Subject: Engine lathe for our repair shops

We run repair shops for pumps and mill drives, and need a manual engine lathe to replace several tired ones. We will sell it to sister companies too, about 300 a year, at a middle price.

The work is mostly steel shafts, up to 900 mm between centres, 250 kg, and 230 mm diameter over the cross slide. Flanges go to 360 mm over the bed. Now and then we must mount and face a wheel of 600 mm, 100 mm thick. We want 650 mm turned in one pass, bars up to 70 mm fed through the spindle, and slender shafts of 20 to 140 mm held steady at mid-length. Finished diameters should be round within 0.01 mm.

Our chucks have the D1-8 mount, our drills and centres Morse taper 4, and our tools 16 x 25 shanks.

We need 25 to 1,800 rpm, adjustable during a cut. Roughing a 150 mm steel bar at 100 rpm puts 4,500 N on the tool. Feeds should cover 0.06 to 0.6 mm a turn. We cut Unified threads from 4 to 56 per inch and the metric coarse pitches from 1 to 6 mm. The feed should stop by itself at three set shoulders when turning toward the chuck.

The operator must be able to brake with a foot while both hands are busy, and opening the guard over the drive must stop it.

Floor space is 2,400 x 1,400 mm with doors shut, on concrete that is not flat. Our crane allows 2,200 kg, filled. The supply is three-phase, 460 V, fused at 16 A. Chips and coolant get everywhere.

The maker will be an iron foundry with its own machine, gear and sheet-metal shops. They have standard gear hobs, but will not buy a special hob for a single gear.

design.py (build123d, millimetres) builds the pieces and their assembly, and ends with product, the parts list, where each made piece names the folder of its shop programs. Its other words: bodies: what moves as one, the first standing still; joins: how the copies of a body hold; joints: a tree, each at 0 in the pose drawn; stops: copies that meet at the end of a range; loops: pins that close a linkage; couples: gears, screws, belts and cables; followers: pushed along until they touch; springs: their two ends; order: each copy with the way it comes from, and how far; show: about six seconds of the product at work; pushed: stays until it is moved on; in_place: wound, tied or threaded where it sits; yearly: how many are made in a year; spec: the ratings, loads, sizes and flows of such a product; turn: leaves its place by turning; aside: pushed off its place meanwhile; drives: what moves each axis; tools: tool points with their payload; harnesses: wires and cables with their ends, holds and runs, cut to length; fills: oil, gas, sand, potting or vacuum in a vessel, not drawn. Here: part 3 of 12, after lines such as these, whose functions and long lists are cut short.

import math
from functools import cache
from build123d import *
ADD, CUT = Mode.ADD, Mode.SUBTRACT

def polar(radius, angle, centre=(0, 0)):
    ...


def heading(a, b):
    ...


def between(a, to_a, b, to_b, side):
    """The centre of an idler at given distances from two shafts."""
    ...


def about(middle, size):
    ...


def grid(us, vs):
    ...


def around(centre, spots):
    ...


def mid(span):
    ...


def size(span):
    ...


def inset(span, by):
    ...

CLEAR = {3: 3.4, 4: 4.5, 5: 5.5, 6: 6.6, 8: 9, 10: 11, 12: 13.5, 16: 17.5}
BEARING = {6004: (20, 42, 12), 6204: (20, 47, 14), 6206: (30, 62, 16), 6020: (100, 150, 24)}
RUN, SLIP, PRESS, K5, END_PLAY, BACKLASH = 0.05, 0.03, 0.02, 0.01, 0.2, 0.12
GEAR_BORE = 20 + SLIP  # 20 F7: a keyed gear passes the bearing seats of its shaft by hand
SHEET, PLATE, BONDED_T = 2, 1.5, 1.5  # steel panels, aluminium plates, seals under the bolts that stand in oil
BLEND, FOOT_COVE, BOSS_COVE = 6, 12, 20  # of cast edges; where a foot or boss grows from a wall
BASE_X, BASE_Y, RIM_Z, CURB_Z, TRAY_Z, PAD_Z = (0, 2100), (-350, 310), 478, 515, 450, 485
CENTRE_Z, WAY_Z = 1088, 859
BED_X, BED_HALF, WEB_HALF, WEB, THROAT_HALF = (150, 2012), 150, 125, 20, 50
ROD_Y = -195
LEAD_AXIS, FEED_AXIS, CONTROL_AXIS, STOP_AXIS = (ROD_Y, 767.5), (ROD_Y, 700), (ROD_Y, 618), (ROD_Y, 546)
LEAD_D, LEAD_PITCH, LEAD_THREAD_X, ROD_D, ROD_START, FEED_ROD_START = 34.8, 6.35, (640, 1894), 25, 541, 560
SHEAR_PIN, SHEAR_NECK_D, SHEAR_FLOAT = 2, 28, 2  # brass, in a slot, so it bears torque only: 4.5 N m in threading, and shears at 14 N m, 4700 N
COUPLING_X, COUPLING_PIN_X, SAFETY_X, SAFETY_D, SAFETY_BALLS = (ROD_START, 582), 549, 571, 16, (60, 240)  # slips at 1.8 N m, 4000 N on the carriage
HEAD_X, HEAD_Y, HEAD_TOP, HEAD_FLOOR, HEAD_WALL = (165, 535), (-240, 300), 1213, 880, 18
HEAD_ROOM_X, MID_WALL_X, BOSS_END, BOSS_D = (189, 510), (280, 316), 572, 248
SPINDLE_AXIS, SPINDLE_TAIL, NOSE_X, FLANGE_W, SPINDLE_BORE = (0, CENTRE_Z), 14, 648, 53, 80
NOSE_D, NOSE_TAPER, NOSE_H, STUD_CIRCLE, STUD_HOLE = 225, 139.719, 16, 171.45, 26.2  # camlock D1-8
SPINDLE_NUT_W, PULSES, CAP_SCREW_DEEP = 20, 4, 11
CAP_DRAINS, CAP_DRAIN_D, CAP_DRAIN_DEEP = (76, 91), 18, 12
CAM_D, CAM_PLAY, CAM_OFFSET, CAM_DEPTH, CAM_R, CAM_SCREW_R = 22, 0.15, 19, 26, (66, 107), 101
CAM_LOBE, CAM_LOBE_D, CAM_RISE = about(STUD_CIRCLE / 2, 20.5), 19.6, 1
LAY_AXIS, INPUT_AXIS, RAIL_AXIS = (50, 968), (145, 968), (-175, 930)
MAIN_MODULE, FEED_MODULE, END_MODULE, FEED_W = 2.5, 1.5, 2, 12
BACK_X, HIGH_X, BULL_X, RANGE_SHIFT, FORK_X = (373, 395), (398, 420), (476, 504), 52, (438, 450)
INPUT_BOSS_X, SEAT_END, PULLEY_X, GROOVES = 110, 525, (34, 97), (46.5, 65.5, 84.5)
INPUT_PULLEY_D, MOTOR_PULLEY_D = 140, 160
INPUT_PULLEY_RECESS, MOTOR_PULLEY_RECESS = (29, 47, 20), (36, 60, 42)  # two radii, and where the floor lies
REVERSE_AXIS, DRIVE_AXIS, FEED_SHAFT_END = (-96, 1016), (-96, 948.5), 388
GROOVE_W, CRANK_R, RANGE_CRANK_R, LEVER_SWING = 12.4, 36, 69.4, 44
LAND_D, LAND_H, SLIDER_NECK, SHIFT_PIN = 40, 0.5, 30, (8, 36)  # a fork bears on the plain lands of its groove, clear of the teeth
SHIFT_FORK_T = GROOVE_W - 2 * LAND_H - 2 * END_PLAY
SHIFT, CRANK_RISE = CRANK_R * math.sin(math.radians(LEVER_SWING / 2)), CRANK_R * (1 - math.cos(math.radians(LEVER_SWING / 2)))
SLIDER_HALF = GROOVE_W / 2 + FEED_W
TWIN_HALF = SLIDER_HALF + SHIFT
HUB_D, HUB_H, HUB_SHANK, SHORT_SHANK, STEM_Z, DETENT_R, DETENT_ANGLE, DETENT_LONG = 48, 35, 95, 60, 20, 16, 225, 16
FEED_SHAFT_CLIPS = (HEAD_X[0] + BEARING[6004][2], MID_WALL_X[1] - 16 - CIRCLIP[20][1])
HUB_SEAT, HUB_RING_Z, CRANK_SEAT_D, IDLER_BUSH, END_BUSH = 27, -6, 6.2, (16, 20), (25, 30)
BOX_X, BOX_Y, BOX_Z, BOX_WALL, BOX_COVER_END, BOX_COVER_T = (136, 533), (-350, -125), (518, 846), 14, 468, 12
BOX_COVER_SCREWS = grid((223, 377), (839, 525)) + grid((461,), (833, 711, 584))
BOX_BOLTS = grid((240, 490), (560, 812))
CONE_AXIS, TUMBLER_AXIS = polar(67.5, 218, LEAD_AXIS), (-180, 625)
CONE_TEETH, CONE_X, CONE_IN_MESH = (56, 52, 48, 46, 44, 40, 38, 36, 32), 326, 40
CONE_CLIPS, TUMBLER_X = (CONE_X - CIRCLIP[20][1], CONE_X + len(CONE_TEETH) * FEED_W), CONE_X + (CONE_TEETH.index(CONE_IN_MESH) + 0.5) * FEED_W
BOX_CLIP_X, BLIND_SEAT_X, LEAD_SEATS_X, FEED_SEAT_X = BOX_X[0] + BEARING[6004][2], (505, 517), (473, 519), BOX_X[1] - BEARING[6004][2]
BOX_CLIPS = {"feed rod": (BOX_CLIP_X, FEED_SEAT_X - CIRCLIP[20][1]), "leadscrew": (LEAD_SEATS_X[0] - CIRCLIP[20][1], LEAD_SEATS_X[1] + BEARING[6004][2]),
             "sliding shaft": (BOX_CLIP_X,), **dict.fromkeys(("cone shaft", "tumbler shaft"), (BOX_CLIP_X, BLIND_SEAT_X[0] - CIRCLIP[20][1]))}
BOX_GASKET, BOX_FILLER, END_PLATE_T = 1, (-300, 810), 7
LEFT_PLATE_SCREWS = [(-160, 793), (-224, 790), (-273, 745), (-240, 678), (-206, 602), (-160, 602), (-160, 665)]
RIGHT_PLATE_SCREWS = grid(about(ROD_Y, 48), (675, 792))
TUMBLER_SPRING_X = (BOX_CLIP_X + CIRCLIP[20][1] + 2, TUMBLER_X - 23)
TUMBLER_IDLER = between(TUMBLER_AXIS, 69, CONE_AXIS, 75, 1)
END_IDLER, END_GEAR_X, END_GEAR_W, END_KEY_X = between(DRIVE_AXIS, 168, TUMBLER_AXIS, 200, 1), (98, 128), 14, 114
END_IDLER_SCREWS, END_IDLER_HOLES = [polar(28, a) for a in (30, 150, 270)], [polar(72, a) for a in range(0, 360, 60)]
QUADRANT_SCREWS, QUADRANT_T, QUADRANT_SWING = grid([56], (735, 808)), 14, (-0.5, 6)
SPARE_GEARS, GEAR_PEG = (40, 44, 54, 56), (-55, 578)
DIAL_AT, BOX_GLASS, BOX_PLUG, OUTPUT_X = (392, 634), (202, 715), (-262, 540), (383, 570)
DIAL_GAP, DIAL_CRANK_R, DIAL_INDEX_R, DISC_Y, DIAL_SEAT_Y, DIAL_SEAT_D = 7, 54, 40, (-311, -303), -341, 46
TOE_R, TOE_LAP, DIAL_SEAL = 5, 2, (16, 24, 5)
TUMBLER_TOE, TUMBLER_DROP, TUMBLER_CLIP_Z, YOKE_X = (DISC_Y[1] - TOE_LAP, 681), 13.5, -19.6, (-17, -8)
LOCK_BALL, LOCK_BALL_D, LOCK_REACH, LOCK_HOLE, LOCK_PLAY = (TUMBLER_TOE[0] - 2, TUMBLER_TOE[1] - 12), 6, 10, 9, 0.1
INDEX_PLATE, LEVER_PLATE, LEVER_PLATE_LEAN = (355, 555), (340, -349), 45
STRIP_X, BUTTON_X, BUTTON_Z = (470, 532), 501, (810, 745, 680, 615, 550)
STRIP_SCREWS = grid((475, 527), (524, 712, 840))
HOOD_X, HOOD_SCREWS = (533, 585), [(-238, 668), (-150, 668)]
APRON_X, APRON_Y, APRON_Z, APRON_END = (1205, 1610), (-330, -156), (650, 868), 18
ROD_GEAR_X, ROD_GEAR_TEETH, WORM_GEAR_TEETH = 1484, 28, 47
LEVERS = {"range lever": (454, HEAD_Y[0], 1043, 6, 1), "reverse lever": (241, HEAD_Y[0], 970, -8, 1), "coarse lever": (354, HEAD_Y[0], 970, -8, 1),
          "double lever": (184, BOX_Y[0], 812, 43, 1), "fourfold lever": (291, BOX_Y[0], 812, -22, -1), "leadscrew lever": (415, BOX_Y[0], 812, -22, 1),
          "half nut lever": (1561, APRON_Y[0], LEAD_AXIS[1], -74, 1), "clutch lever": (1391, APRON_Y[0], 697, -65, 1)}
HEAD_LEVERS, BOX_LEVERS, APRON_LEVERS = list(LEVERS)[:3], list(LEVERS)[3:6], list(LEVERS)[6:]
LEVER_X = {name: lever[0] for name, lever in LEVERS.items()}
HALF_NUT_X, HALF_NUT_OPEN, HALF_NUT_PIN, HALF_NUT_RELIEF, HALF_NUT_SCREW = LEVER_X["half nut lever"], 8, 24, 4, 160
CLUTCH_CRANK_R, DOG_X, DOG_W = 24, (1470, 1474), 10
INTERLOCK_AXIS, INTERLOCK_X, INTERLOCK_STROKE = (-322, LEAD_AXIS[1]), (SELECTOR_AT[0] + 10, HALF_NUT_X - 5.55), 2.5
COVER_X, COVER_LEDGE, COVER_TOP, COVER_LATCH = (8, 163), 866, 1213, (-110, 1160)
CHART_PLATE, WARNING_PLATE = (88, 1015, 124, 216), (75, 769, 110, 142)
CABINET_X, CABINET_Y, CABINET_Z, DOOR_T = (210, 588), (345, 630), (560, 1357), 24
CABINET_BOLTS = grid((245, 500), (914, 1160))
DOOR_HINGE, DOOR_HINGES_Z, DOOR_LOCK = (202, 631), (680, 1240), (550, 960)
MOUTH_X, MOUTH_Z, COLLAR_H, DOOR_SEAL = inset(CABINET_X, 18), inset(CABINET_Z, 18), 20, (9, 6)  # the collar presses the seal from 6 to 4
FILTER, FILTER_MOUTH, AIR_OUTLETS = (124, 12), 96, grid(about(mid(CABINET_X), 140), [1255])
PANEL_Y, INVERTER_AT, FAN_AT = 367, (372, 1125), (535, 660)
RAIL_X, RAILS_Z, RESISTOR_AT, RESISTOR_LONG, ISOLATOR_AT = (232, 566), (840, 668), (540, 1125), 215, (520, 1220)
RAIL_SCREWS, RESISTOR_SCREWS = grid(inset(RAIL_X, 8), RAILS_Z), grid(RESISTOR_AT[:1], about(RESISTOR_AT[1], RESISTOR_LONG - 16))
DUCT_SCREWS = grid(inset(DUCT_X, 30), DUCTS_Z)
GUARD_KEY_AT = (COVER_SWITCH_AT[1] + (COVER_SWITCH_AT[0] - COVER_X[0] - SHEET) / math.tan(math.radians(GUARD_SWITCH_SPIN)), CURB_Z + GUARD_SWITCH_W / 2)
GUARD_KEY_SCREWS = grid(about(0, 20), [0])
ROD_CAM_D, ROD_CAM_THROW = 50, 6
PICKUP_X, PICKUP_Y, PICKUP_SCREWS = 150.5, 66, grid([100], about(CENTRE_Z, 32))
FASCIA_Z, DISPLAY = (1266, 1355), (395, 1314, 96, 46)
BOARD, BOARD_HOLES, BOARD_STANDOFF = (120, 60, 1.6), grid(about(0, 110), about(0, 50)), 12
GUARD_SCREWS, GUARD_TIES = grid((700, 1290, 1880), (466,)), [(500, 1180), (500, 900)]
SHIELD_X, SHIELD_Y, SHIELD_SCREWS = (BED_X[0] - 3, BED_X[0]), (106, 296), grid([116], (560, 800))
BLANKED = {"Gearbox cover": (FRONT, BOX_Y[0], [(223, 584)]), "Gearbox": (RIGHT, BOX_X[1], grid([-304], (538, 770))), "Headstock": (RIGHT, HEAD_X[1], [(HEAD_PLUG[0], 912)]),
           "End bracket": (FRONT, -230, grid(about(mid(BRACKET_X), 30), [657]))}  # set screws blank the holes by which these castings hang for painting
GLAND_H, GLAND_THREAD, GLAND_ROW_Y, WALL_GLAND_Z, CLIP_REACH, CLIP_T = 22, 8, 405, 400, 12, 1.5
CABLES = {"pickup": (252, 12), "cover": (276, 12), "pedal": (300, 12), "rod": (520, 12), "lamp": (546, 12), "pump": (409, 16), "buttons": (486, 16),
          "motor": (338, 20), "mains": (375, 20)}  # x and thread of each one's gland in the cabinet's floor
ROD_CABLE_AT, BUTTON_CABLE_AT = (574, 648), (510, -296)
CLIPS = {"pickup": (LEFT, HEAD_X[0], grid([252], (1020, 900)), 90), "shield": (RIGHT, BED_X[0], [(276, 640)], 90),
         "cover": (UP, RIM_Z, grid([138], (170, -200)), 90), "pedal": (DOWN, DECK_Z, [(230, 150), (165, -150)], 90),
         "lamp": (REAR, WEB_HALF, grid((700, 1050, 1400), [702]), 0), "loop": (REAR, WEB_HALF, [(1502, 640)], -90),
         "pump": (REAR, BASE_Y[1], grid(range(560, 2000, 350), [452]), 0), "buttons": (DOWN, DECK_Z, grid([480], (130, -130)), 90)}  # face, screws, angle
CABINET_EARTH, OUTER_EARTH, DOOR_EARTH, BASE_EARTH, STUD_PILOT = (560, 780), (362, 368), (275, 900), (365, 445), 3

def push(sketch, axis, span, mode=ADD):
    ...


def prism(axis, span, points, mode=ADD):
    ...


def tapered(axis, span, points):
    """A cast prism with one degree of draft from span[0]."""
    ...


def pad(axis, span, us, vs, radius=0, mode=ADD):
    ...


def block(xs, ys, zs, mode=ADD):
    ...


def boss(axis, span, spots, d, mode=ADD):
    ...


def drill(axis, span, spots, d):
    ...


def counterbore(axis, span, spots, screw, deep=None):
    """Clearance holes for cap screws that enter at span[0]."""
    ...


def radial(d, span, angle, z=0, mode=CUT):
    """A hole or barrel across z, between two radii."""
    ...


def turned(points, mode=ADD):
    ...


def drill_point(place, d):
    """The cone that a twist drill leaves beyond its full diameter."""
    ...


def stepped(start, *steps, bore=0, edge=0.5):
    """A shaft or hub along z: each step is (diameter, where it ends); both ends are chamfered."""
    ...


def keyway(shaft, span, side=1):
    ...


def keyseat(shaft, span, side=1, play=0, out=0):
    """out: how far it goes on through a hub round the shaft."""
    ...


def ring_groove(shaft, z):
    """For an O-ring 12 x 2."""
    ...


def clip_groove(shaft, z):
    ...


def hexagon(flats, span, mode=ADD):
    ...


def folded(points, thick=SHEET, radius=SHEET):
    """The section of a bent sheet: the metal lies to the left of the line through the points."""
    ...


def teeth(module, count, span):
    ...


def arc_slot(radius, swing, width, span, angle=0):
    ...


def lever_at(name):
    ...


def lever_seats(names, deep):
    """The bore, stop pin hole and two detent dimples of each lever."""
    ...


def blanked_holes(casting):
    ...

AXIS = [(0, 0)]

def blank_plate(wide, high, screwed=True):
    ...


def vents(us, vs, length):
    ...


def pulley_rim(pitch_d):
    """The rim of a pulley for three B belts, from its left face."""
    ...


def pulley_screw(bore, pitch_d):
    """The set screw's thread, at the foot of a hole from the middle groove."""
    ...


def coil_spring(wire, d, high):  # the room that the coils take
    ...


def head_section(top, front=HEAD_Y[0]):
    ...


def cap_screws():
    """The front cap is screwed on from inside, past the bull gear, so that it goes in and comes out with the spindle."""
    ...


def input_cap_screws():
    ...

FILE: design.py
@cache
def make_nose_cam():  # drawn open; between a quarter and a half turn, its lobe draws the chuck's stud in
    with BuildPart() as cam:
        stepped(CAM_R[0], (CAM_D - CAM_PLAY, CAM_SCREW_R - 3.2), (CAM_D - 3, CAM_SCREW_R + 3.2), (CAM_D - CAM_PLAY, CAM_R[1]))
        drill("z", CAM_LOBE, AXIS, CAM_D)
        boss("z", CAM_LOBE, [(0, CAM_RISE)], CAM_LOBE_D)
        drill("x", about(0, CAM_D), [(-CAM_OFFSET, STUD_CIRCLE / 2)], STUD_HOLE + 0.8)
        pad("z", (CAM_R[1] - 10, CAM_R[1]), about(0, 11), about(0, 11), 1.5, CUT)
    return cam.part


def make_spindle_cap():
    with BuildPart() as cap:
        stepped(0, (238, 20), bore=130.6, edge=2)
        drill("z", (0, 4), AXIS, 172)
        turned([(60, 9), (70, 9), (70, 13), (60, 13)], CUT)  # labyrinth
        for radius in CAP_DRAINS:  # lead its oil to the return hole
            drill("z", (0, CAP_DRAIN_DEEP), [(0, -radius)], CAP_DRAIN_D)
            drill_point(Pos(0, -radius, CAP_DRAIN_DEEP), CAP_DRAIN_D)
        drill("z", (0, CAP_SCREW_DEEP), cap_screws(), 6)
    return cap.part


def make_pulse_nut():  # one sets the bearings, and a second is jammed against it; its lobes and gaps each take over 3 ms past the pickup at 2000 rpm
    with BuildPart() as nut:
        stepped(0, (130, 16), (115, SPINDLE_NUT_W), bore=100)
        with BuildSketch() as gaps:
            with PolarLocations(65, PULSES):
                Rectangle(30, 50)
            Circle(58, mode=CUT)
            fillet(gaps.vertices(), 3.2)
        extrude(amount=SPINDLE_NUT_W, mode=CUT)
    return nut.part


def make_bull_gear():
    long = BULL_X[1] - HIGH_X[0]
    with BuildPart() as gear:
        boss("z", (0, long), AXIS, 124)
        teeth(MAIN_MODULE, 60, (0, size(HIGH_X)))
        teeth(MAIN_MODULE, 84, (long - size(BULL_X), long))
        drill("z", (0, long), AXIS, 102)
        keyway(102, (0, long))
        radial(8, (0, 63), 90, 50)
    return gear.part


def make_spindle_feed_gear():  # also spaces the rear bearings
    span = (HEAD_ROOM_X[0] - LEVER_X["reverse lever"], MID_WALL_X[1] - 38 - LEVER_X["reverse lever"])
    with BuildPart() as gear:
        stepped(span[0], (116, 0), (108, span[1]))
        teeth(FEED_MODULE, 100, (-TWIN_HALF, FEED_W - TWIN_HALF))
        teeth(FEED_MODULE, 75, (TWIN_HALF - FEED_W, TWIN_HALF))
        drill("z", span, AXIS, 100)
        radial(8, (0, 60), 90, -10)
    return gear.part


def make_input_shaft():
    def z(x):
        return x - PULLEY_X[0]

    with BuildPart() as shaft:
        stepped(0, (30 + K5, z(INPUT_BOSS_X + 16)), (36, z(HIGH_X[0])), (30, z(SEAT_END - 18)), (26, z(SEAT_END - 14)), (20 + K5, z(SEAT_END)))
        teeth(MAIN_MODULE, 18, (z(BACK_X[0]), z(BACK_X[1])))
        keyseat(30, (6, 56))
        keyseat(30, (z(HIGH_X[0] + 3), z(HIGH_X[0] + 31)))
    return shaft.part


def hub_gear(module, count, wide=FEED_W, bore=20, hub=32, long=24, screw=6):
    """A keyed gear from z = 0, with its hub and set screw above it."""
    with BuildPart() as gear:
        teeth(module, count, (0, wide))
        if long > wide:
            boss("z", (wide, long), AXIS, hub)
        drill("z", (0, long), AXIS, bore + SLIP)
        keyway(bore, (0, long))
        if screw:
            radial(screw, (0, hub / 2 + 1), 180, long - 6)
    return gear.part


def make_input_gear():
    return hub_gear(MAIN_MODULE, 32, size(HIGH_X), 30, 46, 34)


def make_input_cap():
    with BuildPart() as cap:
        stepped(-6, (56, 0), (92, 6), bore=32)
        drill("z", (-6, 1), AXIS, 47)  # seat of a lip seal 30 x 47 x 7
        drill("z", (5, 6), AXIS, 54)
        drill("z", (0, 6), input_cap_screws(), CLEAR[6])
    return cap.part


def make_input_pulley():
    a, b, floor = INPUT_PULLEY_RECESS
    with BuildPart() as pulley:
        turned([(15, 0), (a - 1, 0), (a, floor, 4), (b, floor, 4), (b + 1, 0), *pulley_rim(INPUT_PULLEY_D), (15, size(PULLEY_X))])
        keyway(30, (0, size(PULLEY_X)))
        pulley_screw(30, INPUT_PULLEY_D)
    return pulley.part


def make_layshaft():
    start = MID_WALL_X[1] - 14
    with BuildPart() as shaft:
        stepped(0, (20 + K5, 14), (25 - RUN, SEAT_END - 14 - start), (20 + K5, SEAT_END - start))
        block(about(0, 22), about(0, 4.2), (0, 6), CUT)  # drives the oil pump
        keyseat(25, (40, 200))
    return shaft.part


def make_back_gear():  # the sliding sleeve, with the pinion of the low range
    long = BULL_X[1] - BACK_X[0]
    with BuildPart() as gear:
        stepped(0, (40 + 2 * PRESS, long))
        teeth(MAIN_MODULE, 20, (long - size(BULL_X), long))
        drill("z", (0, long), AXIS, 25)
        keyway(25, (0, long))
        keyseat(40, (25, 75), -1)
    return gear.part


def make_range_gear():  # pressed on the back gear
    long, groove = BULL_X[0] - BACK_X[0], [x - BACK_X[0] for x in FORK_X]
    with BuildPart() as gear:
        stepped(0, (56, groove[0] - 6), (72, groove[0]), (56, long))
        teeth(MAIN_MODULE, 58, (0, size(BACK_X)))
        teeth(MAIN_MODULE, 44, (groove[1], groove[1] + size(HIGH_X)))
        drill("z", (0, long), AXIS, 40)
        keyway(40, (0, long), -1)
    return gear.part


def make_fork_rail():
    with BuildPart() as rail:
        stepped(0, (16 + PRESS, HEAD_ROOM_X[0] - HEAD_X[0]), (16 - RUN, SEAT_END - 1 - HEAD_X[0]))
    return rail.part


FORK_REACH = (LAY_AXIS[0] - RAIL_AXIS[0], LAY_AXIS[1] - RAIL_AXIS[1])
FORK_JAW, FORK_SLOT = about(0, size(FORK_X) - END_PLAY), LEVER_X["range lever"] + RANGE_SHIFT / 2 - mid(FORK_X)
FORK_WEB = [(40, 38), *around(FORK_REACH, [(-30, -6), (-20, 28)]), (40, 66)]
FORK_HUB = [(-16, -16, 10), (63, -16, 10), (63, 66), (31, 66), (31, 16, 5), (-16, 16, 10)]


def make_range_fork():  # its origin lies on the rail, in the middle of the jaw
    (y, z), jaw, slot = FORK_REACH, FORK_JAW, FORK_SLOT
    with BuildPart() as fork:
        prism("x", (-2, jaw[1]), FORK_WEB)
        boss("x", jaw, [(y, z)], 76)
        tapered("x", (-2, slot + 18), FORK_HUB)
        pad("x", jaw, (y - 28.25, y + 80), about(z, 56.5), 28, CUT)
        block(jaw, (y + 10, y + 40), about(z, 80), CUT)
        block(about(slot, 12 + END_PLAY), (30, 64), (34, 67), CUT)
        drill("x", (-10, 70), AXIS, 16)
    return fork.part


def feed_shaft(xs, seats, journals=(), pin=None, clips=()):
    """A ground shaft of 20 with its key seats and its bearing seats k5; all given along the bed. pin: diameter and place."""
    with BuildPart() as shaft:
        stepped(0, (20, size(xs)))
        for x in journals:
            boss("z", (x + 0.5 - xs[0], x + 11.5 - xs[0]), AXIS, 20 + K5)
        for x in clips:
            clip_groove(20, x - xs[0])
        for middle, long in seats:
            keyseat(20, about(middle - xs[0], long))
        if pin:
            radial(pin[0] - PRESS, about(0, 22), 90, pin[1] - xs[0])
    return shaft.part


def make_reverse_shaft():
    return feed_shaft((HEAD_X[0], FEED_SHAFT_END), [(LEVER_X["reverse lever"], 56), (LEVER_X["coarse lever"], 56)], (HEAD_X[0], MID_WALL_X[1] - 16), clips=FEED_SHAFT_CLIPS)


def make_drive_shaft():
    return feed_shaft((END_GEAR_X[0], FEED_SHAFT_END), [(END_KEY_X, 20), (LEVER_X["coarse lever"], 56)], (HEAD_X[0], MID_WALL_X[1] - 16), clips=FEED_SHAFT_CLIPS)


def groove_lands():
    for side in (-1, 1):
        boss("z", (side * (GROOVE_W / 2 - LAND_H), side * GROOVE_W / 2), AXIS, LAND_D)


def fork_stem(name, shaft):
    """Where a shift fork meets its crank, from the axis of the sliding gear, with the crank's pin at its mean height."""
    _, face, z, _, _ = LEVERS[name]
    return shaft[0] - face - HUB_SHANK - END_PLAY, abs(z - shaft[1]) - CRANK_R + CRANK_RISE / 2


def shift_fork(name, shaft):
    """Swivels on its crank's pin; the jaw leaves room for the pin's rise and fall."""
    (reach, rise), zs, half = fork_stem(name, shaft), about(0, SHIFT_FORK_T), (SLIDER_NECK + CRANK_RISE) / 2 + 0.4
    with BuildPart() as jaw:
        prism("z", zs, [(-4, -half - 4, 2), (23, -half - 4, 15), (23, rise - 8, 6.5), (reach, rise - 8), (reach, rise + 8), (26, rise + 8, 8), (14, half + 7, 8), (-4, half + 7, 2)])
        pad("z", zs, (-30, SLIDER_NECK / 2 + 0.4), about(0, 2 * half), SLIDER_NECK / 2, CUT)
        drill("x", (reach - SHIFT_PIN[1] + 11, reach), [(rise, 0)], SHIFT_PIN[0] + 2 * RUN)
    return jaw.part


@cache
def make_long_fork():
    return shift_fork("double lever", LEAD_AXIS)


@cache
def make_short_fork():
    return shift_fork("reverse lever", REVERSE_AXIS)


def twin_gear(left, right, half, bore, screw):
    with BuildPart() as gear:
        boss("z", (-half, half), AXIS, 32 if screw else SLIDER_NECK)
        if not screw:
            groove_lands()
        teeth(FEED_MODULE, left, (-half, FEED_W - half))
        teeth(FEED_MODULE, right, (half - FEED_W, half))
        drill("z", (-half, half), AXIS, bore)
        keyway(20, (-half, half))
        if screw:
            radial(6, (0, 17), 180)
    return gear.part


@cache
def make_slider_60_45():
    return twin_gear(60, 45, SLIDER_HALF, 20 + RUN, False)


@cache
def make_slider_30_60():
    return twin_gear(30, 60, SLIDER_HALF, 20 + RUN, False)


@cache
def make_twin_gear_60_30():
    return twin_gear(60, 30, TWIN_HALF, GEAR_BORE, True)


def make_twin_gear_30_45():
    return twin_gear(30, 45, TWIN_HALF, GEAR_BORE, True)


@cache
def make_idler():
    with BuildPart() as gear:
        teeth(FEED_MODULE, 60, (-5, 5))
        drill("z", (-5, 5), AXIS, IDLER_BUSH[1])
    return gear.part


def stud(journal, long, head):
    with BuildPart() as pin:
        stepped(-12, (12, -2.7), (9.6, 0), (journal - RUN, long + END_PLAY), (head, long + 5))
        hexagon(8, (long, long + 5), CUT)
    return pin.part


@cache
def make_idler_stud():
    return stud(16, 10, 24)


# ---- Levers
@cache
def make_lever_hub():
    with BuildPart() as hub:
        turned([(0, 0), (HUB_D / 2, 0), (HUB_D / 2, HUB_H, 3), (0, HUB_H)])
        drill("z", (0, HUB_SEAT + 1), AXIS, 16)
        radial(10, (0, HUB_D / 2 + 1), 90, STEM_Z)
        drill("z", (0, HUB_H), [polar(DETENT_R, DETENT_ANGLE)], 8)
        arc_slot(DETENT_R, LEVER_SWING, 5.1, (0, 5))
    return hub.part


def lever_shaft(shank, sealed=True, seat=180):
    """Pressed into the hub, where the lever's stem locks it; the crank's screw stands in a seat that reaches the axis."""
    with BuildPart() as shaft:
        stepped(-shank, (16 - RUN, 0), (16 + 2 * PRESS, HUB_SEAT), edge=0.8)
        if sealed:
            ring_groove(16, HUB_RING_Z)
        radial(CRANK_SEAT_D, (0, 9), seat, 6 - shank)
    return shaft.part


def interlock_seat():
    return spoke(8, 180 - LEVERS["half nut lever"][3], APRON_Y[0] - INTERLOCK_AXIS[0])


def make_half_nut_shaft():  # the interlock bar stands in its seat while a feed is in
    with BuildPart() as shaft:
        add(lever_shaft(HUB_SHANK, False, HALF_NUT_SCREW - LEVERS["half nut lever"][3]))
        with Locations(interlock_seat()):
            CounterSinkHole(1, 3, 4, 90)
    return shaft.part


@cache
def make_lever_shaft():
    return lever_shaft(HUB_SHANK)


def make_short_lever_shaft():
    return lever_shaft(SHORT_SHANK)


def stem(long):
    with BuildPart() as rod:
        stepped(0, (10, long))
    return rod.part


@cache
def make_short_stem():
    return stem(34)


@cache
def make_lever_stem():
    return stem(52)


def make_long_stem():
    return stem(74)


def crank(radius, pin=12):
    with BuildPart() as arm:
        with BuildSketch():
            Circle(16)
            with Locations((radius / 2, 0)):
                SlotCenterToCenter(radius, 22)
        extrude(amount=12)
        drill("z", (0, 12), AXIS, 16)
        drill("z", (0, 12), [(radius, 0)], pin - PRESS)
        radial(6, (0, 17), 180, 6)
    return arm.part


@cache
def make_shift_crank():
    return crank(CRANK_R, SHIFT_PIN[0])


def make_range_crank():
    return crank(RANGE_CRANK_R)


def make_clutch_crank():
    return crank(CLUTCH_CRANK_R)


# ---- End gears
def end_gear(count):  # turned round on the drive shaft, it meshes with the metric idler
    return hub_gear(END_MODULE, count, END_GEAR_W, long=size(END_GEAR_X))


def make_end_gear_40():
    return end_gear(40)


def make_end_gear_44():
    return end_gear(44)


def make_end_gear_48():
    return end_gear(48)


def make_end_gear_54():
    return end_gear(54)


def make_end_gear_56():
    return end_gear(56)


def make_end_gear_80():
    return end_gear(80)


def make_end_idler():
    zs = (0, END_GEAR_W)
    with BuildPart() as gear:
        teeth(END_MODULE, 120, zs)
        drill("z", zs, AXIS, END_BUSH[1])
        drill("z", zs, END_IDLER_HOLES, 50)
        drill("z", zs, END_IDLER_SCREWS, 6)
    return gear.part


def make_metric_idler():  # 127 teeth, screwed to the end idler
    long = size(END_GEAR_X) - END_GEAR_W
    with BuildPart() as gear:
        teeth(END_MODULE, 127, (0, END_GEAR_W))
        boss("z", (END_GEAR_W, long), AXIS, 80)
        drill("z", (0, long), AXIS, END_BUSH[1])
        drill("z", (0, long), END_IDLER_HOLES, 50)
        drill("z", (0, long), END_IDLER_SCREWS, CLEAR[6])
    return gear.part


def make_quadrant_stud():
    return stud(25, size(END_GEAR_X), 36)


def make_gear_peg():  # carries the change gears that are not in use
    long = len(SPARE_GEARS) * size(END_GEAR_X) + 2
    with BuildPart() as peg:
        stepped(-18, (12, -2.7), (9.6, 0), (20 - SLIP, long))
        hexagon(8, (long - 5, long), CUT)
    return peg.part


def make_quadrant():  # its slots swing it about the tumbler shaft, to suit the gear on the drive shaft
    pivot, *screws = [(y - END_IDLER[0], z - END_IDLER[1]) for y, z in (TUMBLER_AXIS, *QUADRANT_SCREWS)]
    lower, upper = [[polar(math.dist(pivot, screw), heading(pivot, screw) + a, pivot) for a in (QUADRANT_SWING[0], 0, QUADRANT_SWING[1])] for screw in screws]
    thick = BED_X[0] - END_GEAR_X[1] - END_PLAY / 2
    with BuildPart() as plate:
        with BuildSketch():
            Polygon((0, 0), lower[0], upper[0], upper[-1], align=None)
            offset(amount=24)
            for arc in (lower, upper):
                SlotArc(Edge.make_three_point_arc(*arc), CLEAR[10], mode=CUT)
        extrude(amount=-QUADRANT_T)
        boss("z", (-thick, -QUADRANT_T), AXIS, 40)
        drill("z", (-thick, 0), AXIS, 12)
    return plate.part


# ---- Feed gearbox
def rod_switches():
    """Forward and reverse, at the two sides of the control rod's cam: the middle of each, and its angle."""
    cam = (ROD_Y, CONTROL_AXIS[1] + ROD_CAM_THROW)
    return [(polar(-MICRO_PLUNGER, angle, polar(ROD_CAM_D / 2 + MICRO_FREE, angle - 90, cam)), angle) for angle in (90, -90)]


def rod_switch_screws():
    return [spot for middle, _ in rod_switches() for spot in around(middle, [(-MICRO_HY / 2, -MICRO_HX / 2), (MICRO_HY / 2, MICRO_HX / 2)])]


def make_gearbox():
    (x0, x1), (y0, y1) = BOX_X, BOX_Y
    xs, zs, face, back = inset(BOX_X, BOX_WALL), inset(BOX_Z, BOX_WALL), y0 + BOX_COVER_T + BOX_GASKET, y1 - BOX_WALL
    with BuildPart() as box:
        block(BOX_X, BOX_Y, BOX_Z)
        block((x0, BOX_COVER_END), (y0, face), BOX_Z, CUT)
        prism("z", zs, [(xs[0], face), (BOX_COVER_END - 14, face), (BOX_COVER_END - 14, -276), (xs[1], -276), (xs[1], back, 6), (xs[0], back, 6)], CUT)
        pad("y", (y0, -286), inset(STRIP_X, 9), inset(BOX_Z, 10), 6, CUT)  # room for the buttons
        drill("z", (BOX_Z[0], BOX_Z[0] + 16), [BUTTON_CABLE_AT], 14)  # their cable comes up here
        block((x0, HEAD_X[0] - 1), (HEAD_Y[0] - 2, HEAD_Y[0] + 10), (BOX_Z[1], COVER_LEDGE - 1))  # lips that meet the end cover keep fingers from the gears
        block((x0, x0 + 8), (face, HEAD_Y[0]), (BOX_Z[1], COVER_LEDGE - 1))
        prism("x", (x0, x0 + 8), [(y0 + 2, BOX_Z[1] + 2), (face, BOX_Z[1] + 2), (face, COVER_LEDGE - 1), (y0 + 2, COVER_LEDGE - 1, BLEND)])
        boss("x", (LEAD_SEATS_X[0], xs[1]), [LEAD_AXIS], 58)
        boss("x", (BLIND_SEAT_X[0], xs[1]), [CONE_AXIS, TUMBLER_AXIS], 58)
        drill("x", (x0, xs[0]), [LEAD_AXIS, FEED_AXIS, CONE_AXIS, TUMBLER_AXIS], 42)
        drill("x", (LEAD_SEATS_X[0], x1), [LEAD_AXIS], 36)
        for seat in ((LEAD_SEATS_X[0], LEAD_SEATS_X[0] + BEARING[6004][2]), (LEAD_SEATS_X[1], x1)):
            drill("x", seat, [LEAD_AXIS], 42)
        drill("x", (xs[1], x1), [FEED_AXIS], 42)
        drill("x", BLIND_SEAT_X, [CONE_AXIS, TUMBLER_AXIS], 42)
        drill("x", (BLIND_SEAT_X[1], BLIND_SEAT_X[1] + 1), [CONE_AXIS, TUMBLER_AXIS], 36)
        drill("x", (x0, x0 + 10), LEFT_PLATE_SCREWS, 6)
        drill("x", (x1 - 10.5, x1), RIGHT_PLATE_SCREWS, 6)
        drill("x", (x0, xs[0]), [BOX_FILLER], 20)
        drill("x", (x1 - 10 - END_PLAY, x1), [CONTROL_AXIS], ROD_D)
        drill("x", (x1 - 10.5, x1), HOOD_SCREWS, 6)
        drill("x", (x1 - 9, x1), rod_switch_screws(), 3)
        drill("x", (xs[1], x1), [BOX_PLUG], 12)
        drill("y", (back, y1), BOX_BOLTS, CLEAR[12])
        drill("y", (face, face + 14), BOX_COVER_SCREWS, 6)
        drill("y", (y0, y0 + 10), STRIP_SCREWS, 4)
        blanked_holes("Gearbox")
    return box.part


def make_gearbox_cover():
    ys = (BOX_Y[0], BOX_Y[0] + BOX_COVER_T)
    with BuildPart() as cover:
        block((BOX_X[0], BOX_COVER_END - 0.5), ys, BOX_Z)
        boss("y", (ys[1], ys[0] + HUB_SHANK - 12 - END_PLAY), [lever_at(n) for n in BOX_LEVERS], 30)
        lever_seats(BOX_LEVERS, HUB_SHANK)
        drill("y", (DIAL_SEAT_Y, ys[1]), [DIAL_AT], DIAL_SEAT_D)  # the seat of the dial's spring
        boss("y", (DIAL_SEAT_Y, DISC_Y[0] - DIAL_PULL), [DIAL_AT], 32)
        drill("y", (ys[0], DISC_Y[0]), [DIAL_AT], 16)
        drill("y", (ys[0], ys[0] + DIAL_SEAL[2]), [DIAL_AT], DIAL_SEAL[1])
        drill("y", (ys[0], ys[0] + 8), [polar(DIAL_INDEX_R, -90, DIAL_AT)], 6 - K5)
        drill("y", ys, [BOX_GLASS], 20)
        counterbore("y", ys, BOX_COVER_SCREWS, 6)
        drill("y", ys, BLANKED["Gearbox cover"][2], 6)
    return cover.part


def make_gearbox_gasket():
    xs, ys = (BOX_X[0], BOX_COVER_END - 0.5), (BOX_Y[0] + BOX_COVER_T, BOX_Y[0] + BOX_COVER_T + BOX_GASKET)
    with BuildPart() as gasket:
        block(xs, ys, BOX_Z)
        pad("y", ys, inset(xs, BOX_WALL - 0.5), inset(BOX_Z, BOX_WALL - 0.5), 3, CUT)
        drill("y", ys, BOX_COVER_SCREWS, CLEAR[6])
    return gasket.part


def make_left_bearing_plate():  # shuts four bearing seats, on liquid sealant
    zs = (-END_PLATE_T, 0)
    with BuildPart() as plate:
        prism("z", zs, [(*p, 10) for p in ((-150, 592), (-150, 803), (-228, 803), (-284, 749), (-284, 700), (-214, 592))])
        drill("z", (-1, 0), [LEAD_AXIS, FEED_AXIS, CONE_AXIS], 35)
        drill("z", zs, [TUMBLER_AXIS], 35)  # seat of a lip seal 20 x 35 x 7
        drill("z", zs, LEFT_PLATE_SCREWS, CLEAR[6])
        drill("z", (zs[0], mid(zs)), LEFT_PLATE_SCREWS, 12)
    return plate.part


def make_right_bearing_plate():  # carries the lip seals 20 x 35 x 7 of both output shafts
    zs = (0, END_PLATE_T)
    with BuildPart() as plate:
        pad("z", zs, about(ROD_Y, 64), (668, 799), 7)
        drill("z", zs, [LEAD_AXIS, FEED_AXIS], 35)
        drill("z", zs, RIGHT_PLATE_SCREWS, CLEAR[6])
    return plate.part


def make_button_plate():
    ys = (BOX_Y[0] - SHEET, BOX_Y[0])
    with BuildPart() as plate:
        pad("y", ys, STRIP_X, inset(BOX_Z, 1), 2)
        drill("y", ys, grid([BUTTON_X], BUTTON_Z), 22.3)  # 22 mm devices
        for z in (BUTTON_Z[2], BUTTON_Z[4]):
            block(about(BUTTON_X, 3.2), ys, (z, z + 12.95), CUT)
        drill("y", ys, STRIP_SCREWS, CLEAR[4])
    return plate.part


def make_lever_plate():  # leans back behind the gearbox's levers
    knee = (22, 0)
    with BuildPart() as plate:
        prism("x", about(0, 350), folded([(0, 0), knee, polar(24, LEVER_PLATE_LEAN, knee)], PLATE, PLATE))
    return plate.part


def make_index_plate():
    return blank_plate(36, 18, False)


DIAL_HANDLES, DIAL_LEAN, DIAL_PIN_H = (0, 120, 240), 20, 22


def dial_handle(angle):
    return Rot(0, 0, angle) * Pos(0, 0, 27) * Rot(0, 90 - DIAL_LEAN, 0)


def toe_at(swing):
    """The centre of the tumbler's toe, swung down by an angle."""
    return polar(math.dist(TUMBLER_AXIS, TUMBLER_TOE), heading(TUMBLER_AXIS, TUMBLER_TOE) + swing, TUMBLER_AXIS)


def swing_in_mesh(count):
    idler = between(TUMBLER_AXIS, math.dist(TUMBLER_AXIS, TUMBLER_IDLER), CONE_AXIS, FEED_MODULE * (60 + count) / 2, 1)
    return heading(TUMBLER_AXIS, idler) - heading(TUMBLER_AXIS, TUMBLER_IDLER)


def toe_in_mesh(count):
    return toe_at(swing_in_mesh(count))


DIAL_PULL = DISC_Y[1] + TOE_R - toe_at(TUMBLER_DROP)[0]


def crank_angle(count):
    """Where the dial's crank pin stands for a gear of the cone."""
    return math.degrees(math.asin((CONE_TEETH.index(count) - len(CONE_TEETH) // 2) * FEED_W / DIAL_CRANK_R)) - 90

def make_selector_dial():  # pulled, it drops the tumbler; turned, it slides it along the cone
    shank = BOX_Y[0] - DIAL_GAP - DISC_Y[1] + 0.5
    with BuildPart() as dial:
        turned([(0, shank), (8 - RUN / 2, shank), (8 - RUN / 2, 0), (63, 0), (63, 6, 2), (54, 8), (52, 21, 3), (30, 27), (28, 47, 4), (0, 47)])
        for count in CONE_TEETH:  # each hole's depth brings the disc's rim under the tumbler's toe
            deep = DIAL_PIN_H - DIAL_GAP + toe_in_mesh(count)[0] - TUMBLER_TOE[0]
            drill("z", (0, deep), [polar(DIAL_INDEX_R, crank_angle(CONE_IN_MESH) - crank_angle(count) - 90)], 6.2)
        with Locations(*[dial_handle(a) * Pos(0, 0, 27) for a in DIAL_HANDLES]):
            Cylinder(5, 26, mode=CUT)
        radial(4, about(0, 18), 90, shank + 3.5)
    return dial.part


def on_disc(count, x, z):
    """The point of the disc that lies at x from the idler's middle and at height z while one gear is chosen."""
    spot = CONE_X + (CONE_TEETH.index(count) + 0.5) * FEED_W + x, z
    return polar(math.dist(DIAL_AT, spot), heading(DIAL_AT, spot) + crank_angle(CONE_IN_MESH) - crank_angle(count))


def disc_step(count, x, under=0):
    """A point of the step that carries the tumbler's toe."""
    return on_disc(count, x, toe_in_mesh(count)[1] - TOE_R - under)


def lock_hole(count):
    """The top of this hole lies just over the tumbler's lock pin."""
    _, ball = polar(math.dist(TUMBLER_AXIS, LOCK_BALL), heading(TUMBLER_AXIS, LOCK_BALL) + swing_in_mesh(count), TUMBLER_AXIS)
    return on_disc(count, mid(YOKE_X), ball + LOCK_BALL_D / 2 + LOCK_PLAY - LOCK_HOLE / 2)


def make_selector_disc():  # its back lifts the tumbler; one of nine steps then keeps it from dropping, and one of nine holes from rising
    thick, (left, right) = size(DISC_Y), YOKE_X
    rim = [point for count in CONE_TEETH for point in (disc_step(count, left - 4), (*disc_step(count, right + 2.5), 3.2))]
    with BuildPart() as disc:
        prism("z", (0, thick), [*rim[:-1], disc_step(CONE_TEETH[-1], right - 1), (*polar(64, 292), 10), (*disc_step(CONE_TEETH[0], left - 4, 16), 5)])
        drill("z", (0, thick), [lock_hole(count) for count in CONE_TEETH], LOCK_HOLE)
        drill("z", (0, thick), AXIS, 16)
        drill("z", (0, thick), [polar(DIAL_CRANK_R, crank_angle(CONE_IN_MESH))], 8 - PRESS)
        radial(4 - PRESS, about(0, 40), 90, thick / 2)
        for angle in (90, 270):
            radial(4.5, (20, 70), angle, thick / 2)
    return disc.part


def make_dial_spring():  # 48 long when free
    return coil_spring(2.2, 38, DISC_Y[0] - DIAL_SEAT_Y)


YOKE_STUD, YOKE_TOE = [(u - TUMBLER_AXIS[0], v - TUMBLER_AXIS[1]) for u, v in (TUMBLER_IDLER, TUMBLER_TOE)]
YOKE_FACE, YOKE_TIP = [(-117, 18), (-110, -52), (-76, -52), (-76, -24), (-95, -15), (-108, 2), (-112.5, 18)], polar(2 * TOE_R, 225, YOKE_TOE)
YOKE_CHEEK = [(26, -26, 24), (26, 24, 14), (YOKE_STUD[0], YOKE_STUD[1] + 20, 10), polar(14, 75, YOKE_TIP), (*YOKE_TIP, TOE_R), (YOKE_FACE[0][0], YOKE_TIP[1] + (YOKE_FACE[0][0] - YOKE_TIP[0]) * math.tan(math.radians(15)), 3.2), *YOKE_FACE[:3]]
YOKE_FACE_X = DIAL_AT[0] + polar(DIAL_CRANK_R, crank_angle(CONE_IN_MESH))[0] - TUMBLER_X - 4
YOKE_BOSSES = [((-18, -6.1), (0, 0), 44), ((YOKE_X[0], -5.1), YOKE_STUD, 26)]


def make_tumbler_yoke():  # its origin lies on the tumbler shaft, in the middle of the idler's width
    with BuildPart() as yoke:
        prism("x", YOKE_X, YOKE_CHEEK)
        prism("x", (YOKE_X[1], YOKE_FACE_X), YOKE_FACE)  # bears on the dial's crank pin
        for span, spot, d in YOKE_BOSSES:
            boss("x", span, [spot], d)
        drill("x", (-18, 0), AXIS, 32)
        drill("x", (-18, 0), [YOKE_STUD], 12)
        drill("y", (YOKE_FACE[0][0], YOKE_FACE[0][0] + 12), [(mid(YOKE_X), LOCK_BALL[1] - TUMBLER_AXIS[1])], 4)
    return yoke.part


def make_lock_pin():  # a locating pin with a ball head
    with BuildPart() as pin:
        stepped(-8, (4, 0), (4.6, LOCK_REACH - 1), edge=0.3)
        hexagon(7, (0, 1.5))
        with Locations((0, 0, LOCK_REACH)):
            Sphere(LOCK_BALL_D / 2)
    return pin.part


def make_tumbler_spring():  # 340 long when free
    return coil_spring(1.8, 30, size(TUMBLER_SPRING_X))


def make_tumbler_pinion():  # the yoke rides on its hub
    span = (TUMBLER_SPRING_X[1] - TUMBLER_X, FEED_W / 2)
    with BuildPart() as gear:
        stepped(span[0], (32 - RUN, span[1]))
        teeth(FEED_MODULE, 32, about(0, FEED_W))
        drill("z", span, AXIS, 20 + RUN)
        keyway(20, span)
        clip_groove(32, TUMBLER_CLIP_Z)
    return gear.part


def make_tumbler_shaft():
    return feed_shaft((END_GEAR_X[0], BLIND_SEAT_X[1]), [(END_KEY_X, 20), (CONE_X + 45, 100)], (BOX_X[0], BLIND_SEAT_X[0]), clips=BOX_CLIPS["tumbler shaft"])


def make_cone_shaft():
    seats = [(LEVER_X["double lever"], 56), (CONE_X + 54, 100)]
    return feed_shaft((BOX_X[0], BLIND_SEAT_X[1]), seats, (BOX_X[0], BLIND_SEAT_X[0]), clips=CONE_CLIPS + BOX_CLIPS["cone shaft"])


def make_sliding_shaft():  # its tip runs in the output shaft
    long = OUTPUT_X[0] - END_PLAY - BOX_X[0]
    with BuildPart() as shaft:
        stepped(0, (20 + K5, 12), (20, long), (12 - RUN, long + 12))
        clip_groove(20, BOX_CLIP_X - BOX_X[0])
        for name in BOX_LEVERS[:2]:
            keyseat(20, about(LEVER_X[name] - BOX_X[0], 56))
    return shaft.part


def make_feed_output_shaft():
    seats = [(LEVER_X["fourfold lever"], 56), (LEVER_X["leadscrew lever"] + TWIN_HALF, 20)]
    return feed_shaft((BOX_X[0], FEED_ROD_START - 2), seats, (BOX_X[0], FEED_SEAT_X), (4, COUPLING_PIN_X), BOX_CLIPS["feed rod"])


def make_lead_output_shaft():
    with BuildPart() as shaft:
        add(feed_shaft(OUTPUT_X, [(OUTPUT_X[0] + 44, 56)], LEAD_SEATS_X, (SHEAR_PIN, ROD_START + 15), BOX_CLIPS["leadscrew"]))
        drill("z", (0, 13), AXIS, 12)
    return shaft.part


def make_lead_slider():
    with BuildPart() as gear:
        stepped(-GROOVE_W / 2 - 5, (44, -GROOVE_W / 2), (SLIDER_NECK, SLIDER_HALF))
        groove_lands()
        teeth(FEED_MODULE, 45, (GROOVE_W / 2, SLIDER_HALF))
        drill("z", about(0, 2 * SLIDER_HALF), AXIS, 20 + RUN)
        keyway(20, about(0, 2 * SLIDER_HALF))
    return gear.part


def cone_gear(count):
    return hub_gear(FEED_MODULE, count, long=FEED_W, screw=0)


def make_cone_gear_56():
    return cone_gear(56)


def make_cone_gear_52():
    return cone_gear(52)


def make_cone_gear_48():
    return cone_gear(48)


def make_cone_gear_46():
    return cone_gear(46)


def make_cone_gear_44():
    return cone_gear(44)


def make_cone_gear_40():
    return cone_gear(40)


def make_cone_gear_38():
    return cone_gear(38)


def make_cone_gear_36():
    return cone_gear(36)


def make_cone_gear_32():
    return cone_gear(32)


@cache
def make_gear_45():
    return hub_gear(FEED_MODULE, 45)


def make_gear_47():  # the worm passes its bore
    return hub_gear(FEED_MODULE, WORM_GEAR_TEETH, bore=30, hub=44)


def make_gear_60():
    return hub_gear(FEED_MODULE, 60)


def make_gear_72():
    return hub_gear(FEED_MODULE, 72)


HOOD = [(-WEB_HALF - 1, 826), (-258, 804), (-258, 586), (-WEB_HALF - 1, 586)]


def make_hood():
    with BuildPart() as hood:
        prism("x", (HOOD_X[0], HOOD_X[1] - SHEET), folded(HOOD))
    return hood.part


def make_hood_end():
    xs = (HOOD_X[1] - SHEET, HOOD_X[1])
    with BuildPart() as end:
        prism("x", xs, [(*p, 4) for p in HOOD])
        drill("x", xs, [LEAD_AXIS, FEED_AXIS], 42)
        drill("x", xs, [CONTROL_AXIS], 30)
        drill("x", xs, HOOD_SCREWS, CLEAR[6])
    return end.part


# ---- End cover, cabinet and splash guard
def cover_line():
    return [(HEAD_Y[1], CURB_Z + 3), *head_section(COVER_TOP, HEAD_Y[0] - 2)[::-1], (HEAD_Y[0] - 2, COVER_LEDGE), (BOX_Y[0], COVER_LEDGE), (BOX_Y[0], CURB_Z + 3)]


def make_end_cover():
    with BuildPart() as cover:
        prism("x", (COVER_X[0] + SHEET, COVER_X[1]), folded(cover_line(), radius=6))
        block((BOX_X[0] - 2, COVER_X[1]), (BOX_Y[0], 0), (CURB_Z, COVER_LEDGE + 6), CUT)
    return cover.part


def make_end_cover_plate():
    xs, line = (COVER_X[0], COVER_X[0] + SHEET), cover_line()
    with BuildPart() as plate:
        prism("x", xs, folded(line, radius=6)[:len(line)])
        drill("x", xs, [SPINDLE_AXIS], 90)  # bar stock passes here
        drill("x", xs, [COVER_LATCH], CLEAR[12])
        drill("x", xs, around(GUARD_KEY_AT, GUARD_KEY_SCREWS), CLEAR[4])
        push(vents((-140, 0), range(560, 660, 25), 110), "x", xs, CUT)
    return plate.part


def make_chart_plate():
    return blank_plate(*CHART_PLATE[2:], False)


def make_warning_plate():
    return blank_plate(*WARNING_PLATE[2:], False)


def make_latch_pillar():
    long = HEAD_X[0] - COVER_X[0] - SHEET
    with BuildPart() as pillar:
        hexagon(19, (0, long))
        stepped(-15, (12, -2.7), (9.6, 1))
        drill("z", (long - 50, long), AXIS, 12)
    return pillar.part


def cabinet_line():
    (x0, x1), (y0, y1) = CABINET_X, CABINET_Y
    return [(x0, y1 - SHEET), (x0, y0), (x1, y0), (x1, y1 - SHEET)]


def make_cabinet():
    front, left = (CABINET_Y[0], CABINET_Y[0] + SHEET), (CABINET_X[0], CABINET_X[0] + SHEET)
    x, z, wide, high = DISPLAY
    with BuildPart() as cabinet:
        prism("z", inset(CABINET_Z, SHEET), folded(cabinet_line()))
        drill("y", front, CABINET_BOLTS, CLEAR[10])
        pad("y", front, about(x, wide - 10), about(z, high - 14), 2, CUT)
        drill("x", (CABINET_X[1] - SHEET, CABINET_X[1]), GUARD_TIES, CLEAR[6])
        drill("x", left, [ISOLATOR_AT], ISOLATOR_CENTRE)
        drill("x", left, around(ISOLATOR_AT, isolator_screws()), CLEAR[4])
        drill("x", left, [CABINET_EARTH], STUD_PILOT)
        for v in range(-45, 50, 10):  # the fan's grille
            push(vents(FAN_AT[:1], [FAN_AT[1] + v], round(math.sqrt(FAN_BORE**2 - 4 * v**2))), "x", left, CUT)
        drill("x", left, fan_screws(), CLEAR[4])
        drill("y", front, around(DISPLAY, BOARD_HOLES), 4.2)  # clinched standoffs
    return cabinet.part


def make_cabinet_end():
    with BuildPart() as end:
        pad("z", (0, SHEET), CABINET_X, CABINET_Y, 2 * SHEET)
    return end.part


def make_cabinet_floor():
    with BuildPart() as floor:
        add(make_cabinet_end())
        for x, d in CABLES.values():
            drill("z", (0, SHEET), [(x, GLAND_ROW_Y)], d + 0.3)
        drill("z", (0, SHEET), [OUTER_EARTH], STUD_PILOT)
    return floor.part


def make_display_board():  # counts the pickup's pulses and shows the spindle's speed on four digits
    with BuildPart() as board:
        pad("z", (0, BOARD[2]), about(0, BOARD[0]), about(0, BOARD[1]), 2)
        drill("z", (0, BOARD[2]), BOARD_HOLES, 3.2)
    return board.part


def make_belt_shield():  # shuts the end cover's room behind the bed
    x, foot, top = SHIELD_X[1], RIM_Z + 1, WAY_Z - 5
    with BuildPart() as shield:
        prism("y", SHIELD_Y, folded([(x, foot), (x, top), (HEAD_X[0] - 1, top)], size(SHIELD_X), size(SHIELD_X)))
        block((SHIELD_X[0], HEAD_X[1]), (SHIELD_Y[0], 213), (top - 10, WAY_Z), CUT)  # clears the bed
        block(SHIELD_X, (BASE_Y[1] - 22, SHIELD_Y[1]), (foot, CURB_Z + 2), CUT)
        block(SHIELD_X, about(250, 20), (foot, foot + 9), CUT)  # ways of two cables
        block((x + 7, HEAD_X[1]), about(264, 8), (top, WAY_Z), CUT)
        drill("x", SHIELD_X, SHIELD_SCREWS, CLEAR[6])
        drill("x", SHIELD_X, CLIPS["shield"][2], 4)
    return shield.part


def make_cabinet_door():
    (x0, x1), y0 = CABINET_X, CABINET_Y[1] + 2
    y1 = y0 + DOOR_T
    with BuildPart() as door:
        prism("z", inset(CABINET_Z, 2 * SHEET), folded([(x1, y0), (x1, y1), (x0, y1), (x0, y0)]))
        prism("x", inset(CABINET_X, 2 * SHEET + 0.5), folded([(y0, CABINET_Z[0]), (y1, CABINET_Z[0]), (y1, CABINET_Z[1]), (y0, CABINET_Z[1])]))
        drill("y", (y1 - SHEET, y1), [DOOR_LOCK], 22.3)
        drill("y", (y1 - SHEET, y1), [DOOR_EARTH], STUD_PILOT)
        for x, z in AIR_OUTLETS:  # the air leaves through two filters
            pad("y", (y1 - SHEET, y1), about(x, FILTER_MOUTH), about(z, FILTER_MOUTH), 10, CUT)
        drill("y", (y1 - SHEET, y1), outlet_screws(), CLEAR[4])
    return door.part


def outlet_screws():
    return [spot for x, z in AIR_OUTLETS for spot in grid(about(x, FAN_P), about(z, FAN_P))]


def make_door_frame():
    ys = (CABINET_Y[1] - SHEET, CABINET_Y[1])
    with BuildPart() as frame:
        block(CABINET_X, ys, inset(CABINET_Z, SHEET))
        pad("y", ys, MOUTH_X, MOUTH_Z, SHEET, CUT)
    return frame.part


@cache
def make_door_collar():  # two make the gutter round the cabinet's mouth
    u, v = size(MOUTH_X) / 2, size(MOUTH_Z) / 2
    with BuildPart() as collar:
        prism("z", (0, COLLAR_H), folded([(-u - SHEET, v), (u, v), (u, -v)]))
    return collar.part


def make_door_seal():
    wide, thick = DOOR_SEAL
    with BuildPart() as seal:
        for grow, radius, mode in (((SHEET + wide) / 2, 6, ADD), ((SHEET - wide) / 2, 2, CUT)):
            pad("z", (0, thick), *[about(0, size(span) + 2 * grow) for span in (MOUTH_X, MOUTH_Z)], radius, mode)
    return seal.part


@cache
def make_filter_grille():  # its louvres shed chips and splashes, and a mat lies behind them
    wide, deep = FILTER
    with BuildPart() as grille:
        pad("z", (0, deep), about(0, wide), about(0, wide), 6)
        pad("z", (0, deep), about(0, FILTER_MOUTH), about(0, FILTER_MOUTH), 10, CUT)
        for v in range(-40, 49, 8):
            prism("x", about(0, FILTER_MOUTH + 2), [(v, deep - 5), (v - 2, deep - 5), (v - 7, deep), (v - 5, deep)])
        drill("z", (0, deep - 2), grid(about(0, FAN_P), about(0, FAN_P)), 4)
    return grille.part


def make_pickup_bracket():  # the pickup counts the lobes of the pulse nut
    face = PICKUP_Y + PICKUP_AT
    with BuildPart() as bracket:
        prism("z", about(CENTRE_Z, 48), folded([(PICKUP_X - 12, face), (HEAD_X[0], face), (HEAD_X[0], face + 36)], PICKUP_GRIP, PICKUP_GRIP))
        pad("y", (face, face + PICKUP_GRIP), (PICKUP_X - 30, PICKUP_X + 6.25), about(CENTRE_Z, 12.5), 6, CUT)
        drill("x", (HEAD_X[0] - PICKUP_GRIP, HEAD_X[0]), PICKUP_SCREWS, CLEAR[6])
    return bracket.part


def isolator_screws():
    return grid(about(0, ISOLATOR_E), about(0, ISOLATOR_E))


def fan_screws():
    return grid(about(FAN_AT[0], FAN_P), about(FAN_AT[1], FAN_P))


def inverter_screws():
    return grid(about(INVERTER_AT[0], 130), about(INVERTER_AT[1], 220))


def make_mounting_plate():
    ys = (PANEL_Y, PANEL_Y + 3)
    with BuildPart() as plate:
        pad("y", ys, inset(CABINET_X, 21), (CABINET_Z[0] + 40, FASCIA_Z[0] - 20), 5)
        drill("y", ys, CABINET_BOLTS, CLEAR[10])
        drill("y", ys, inverter_screws() + RAIL_SCREWS + RESISTOR_SCREWS + DUCT_SCREWS, 4)
    return plate.part


def make_fascia():
    ys = (CABINET_Y[0] - PLATE, CABINET_Y[0])
    x, z, wide, high = DISPLAY
    with BuildPart() as plate:
        pad("y", ys, inset(CABINET_X, 4), FASCIA_Z, 2)
        pad("y", ys, about(x, wide + 0.6), about(z, high + 0.6), 2, CUT)
    return plate.part


def make_display_window():
    with BuildPart() as window:
        pad("z", (0, 3), about(0, DISPLAY[2]), about(0, DISPLAY[3]), 2)
    return window.part
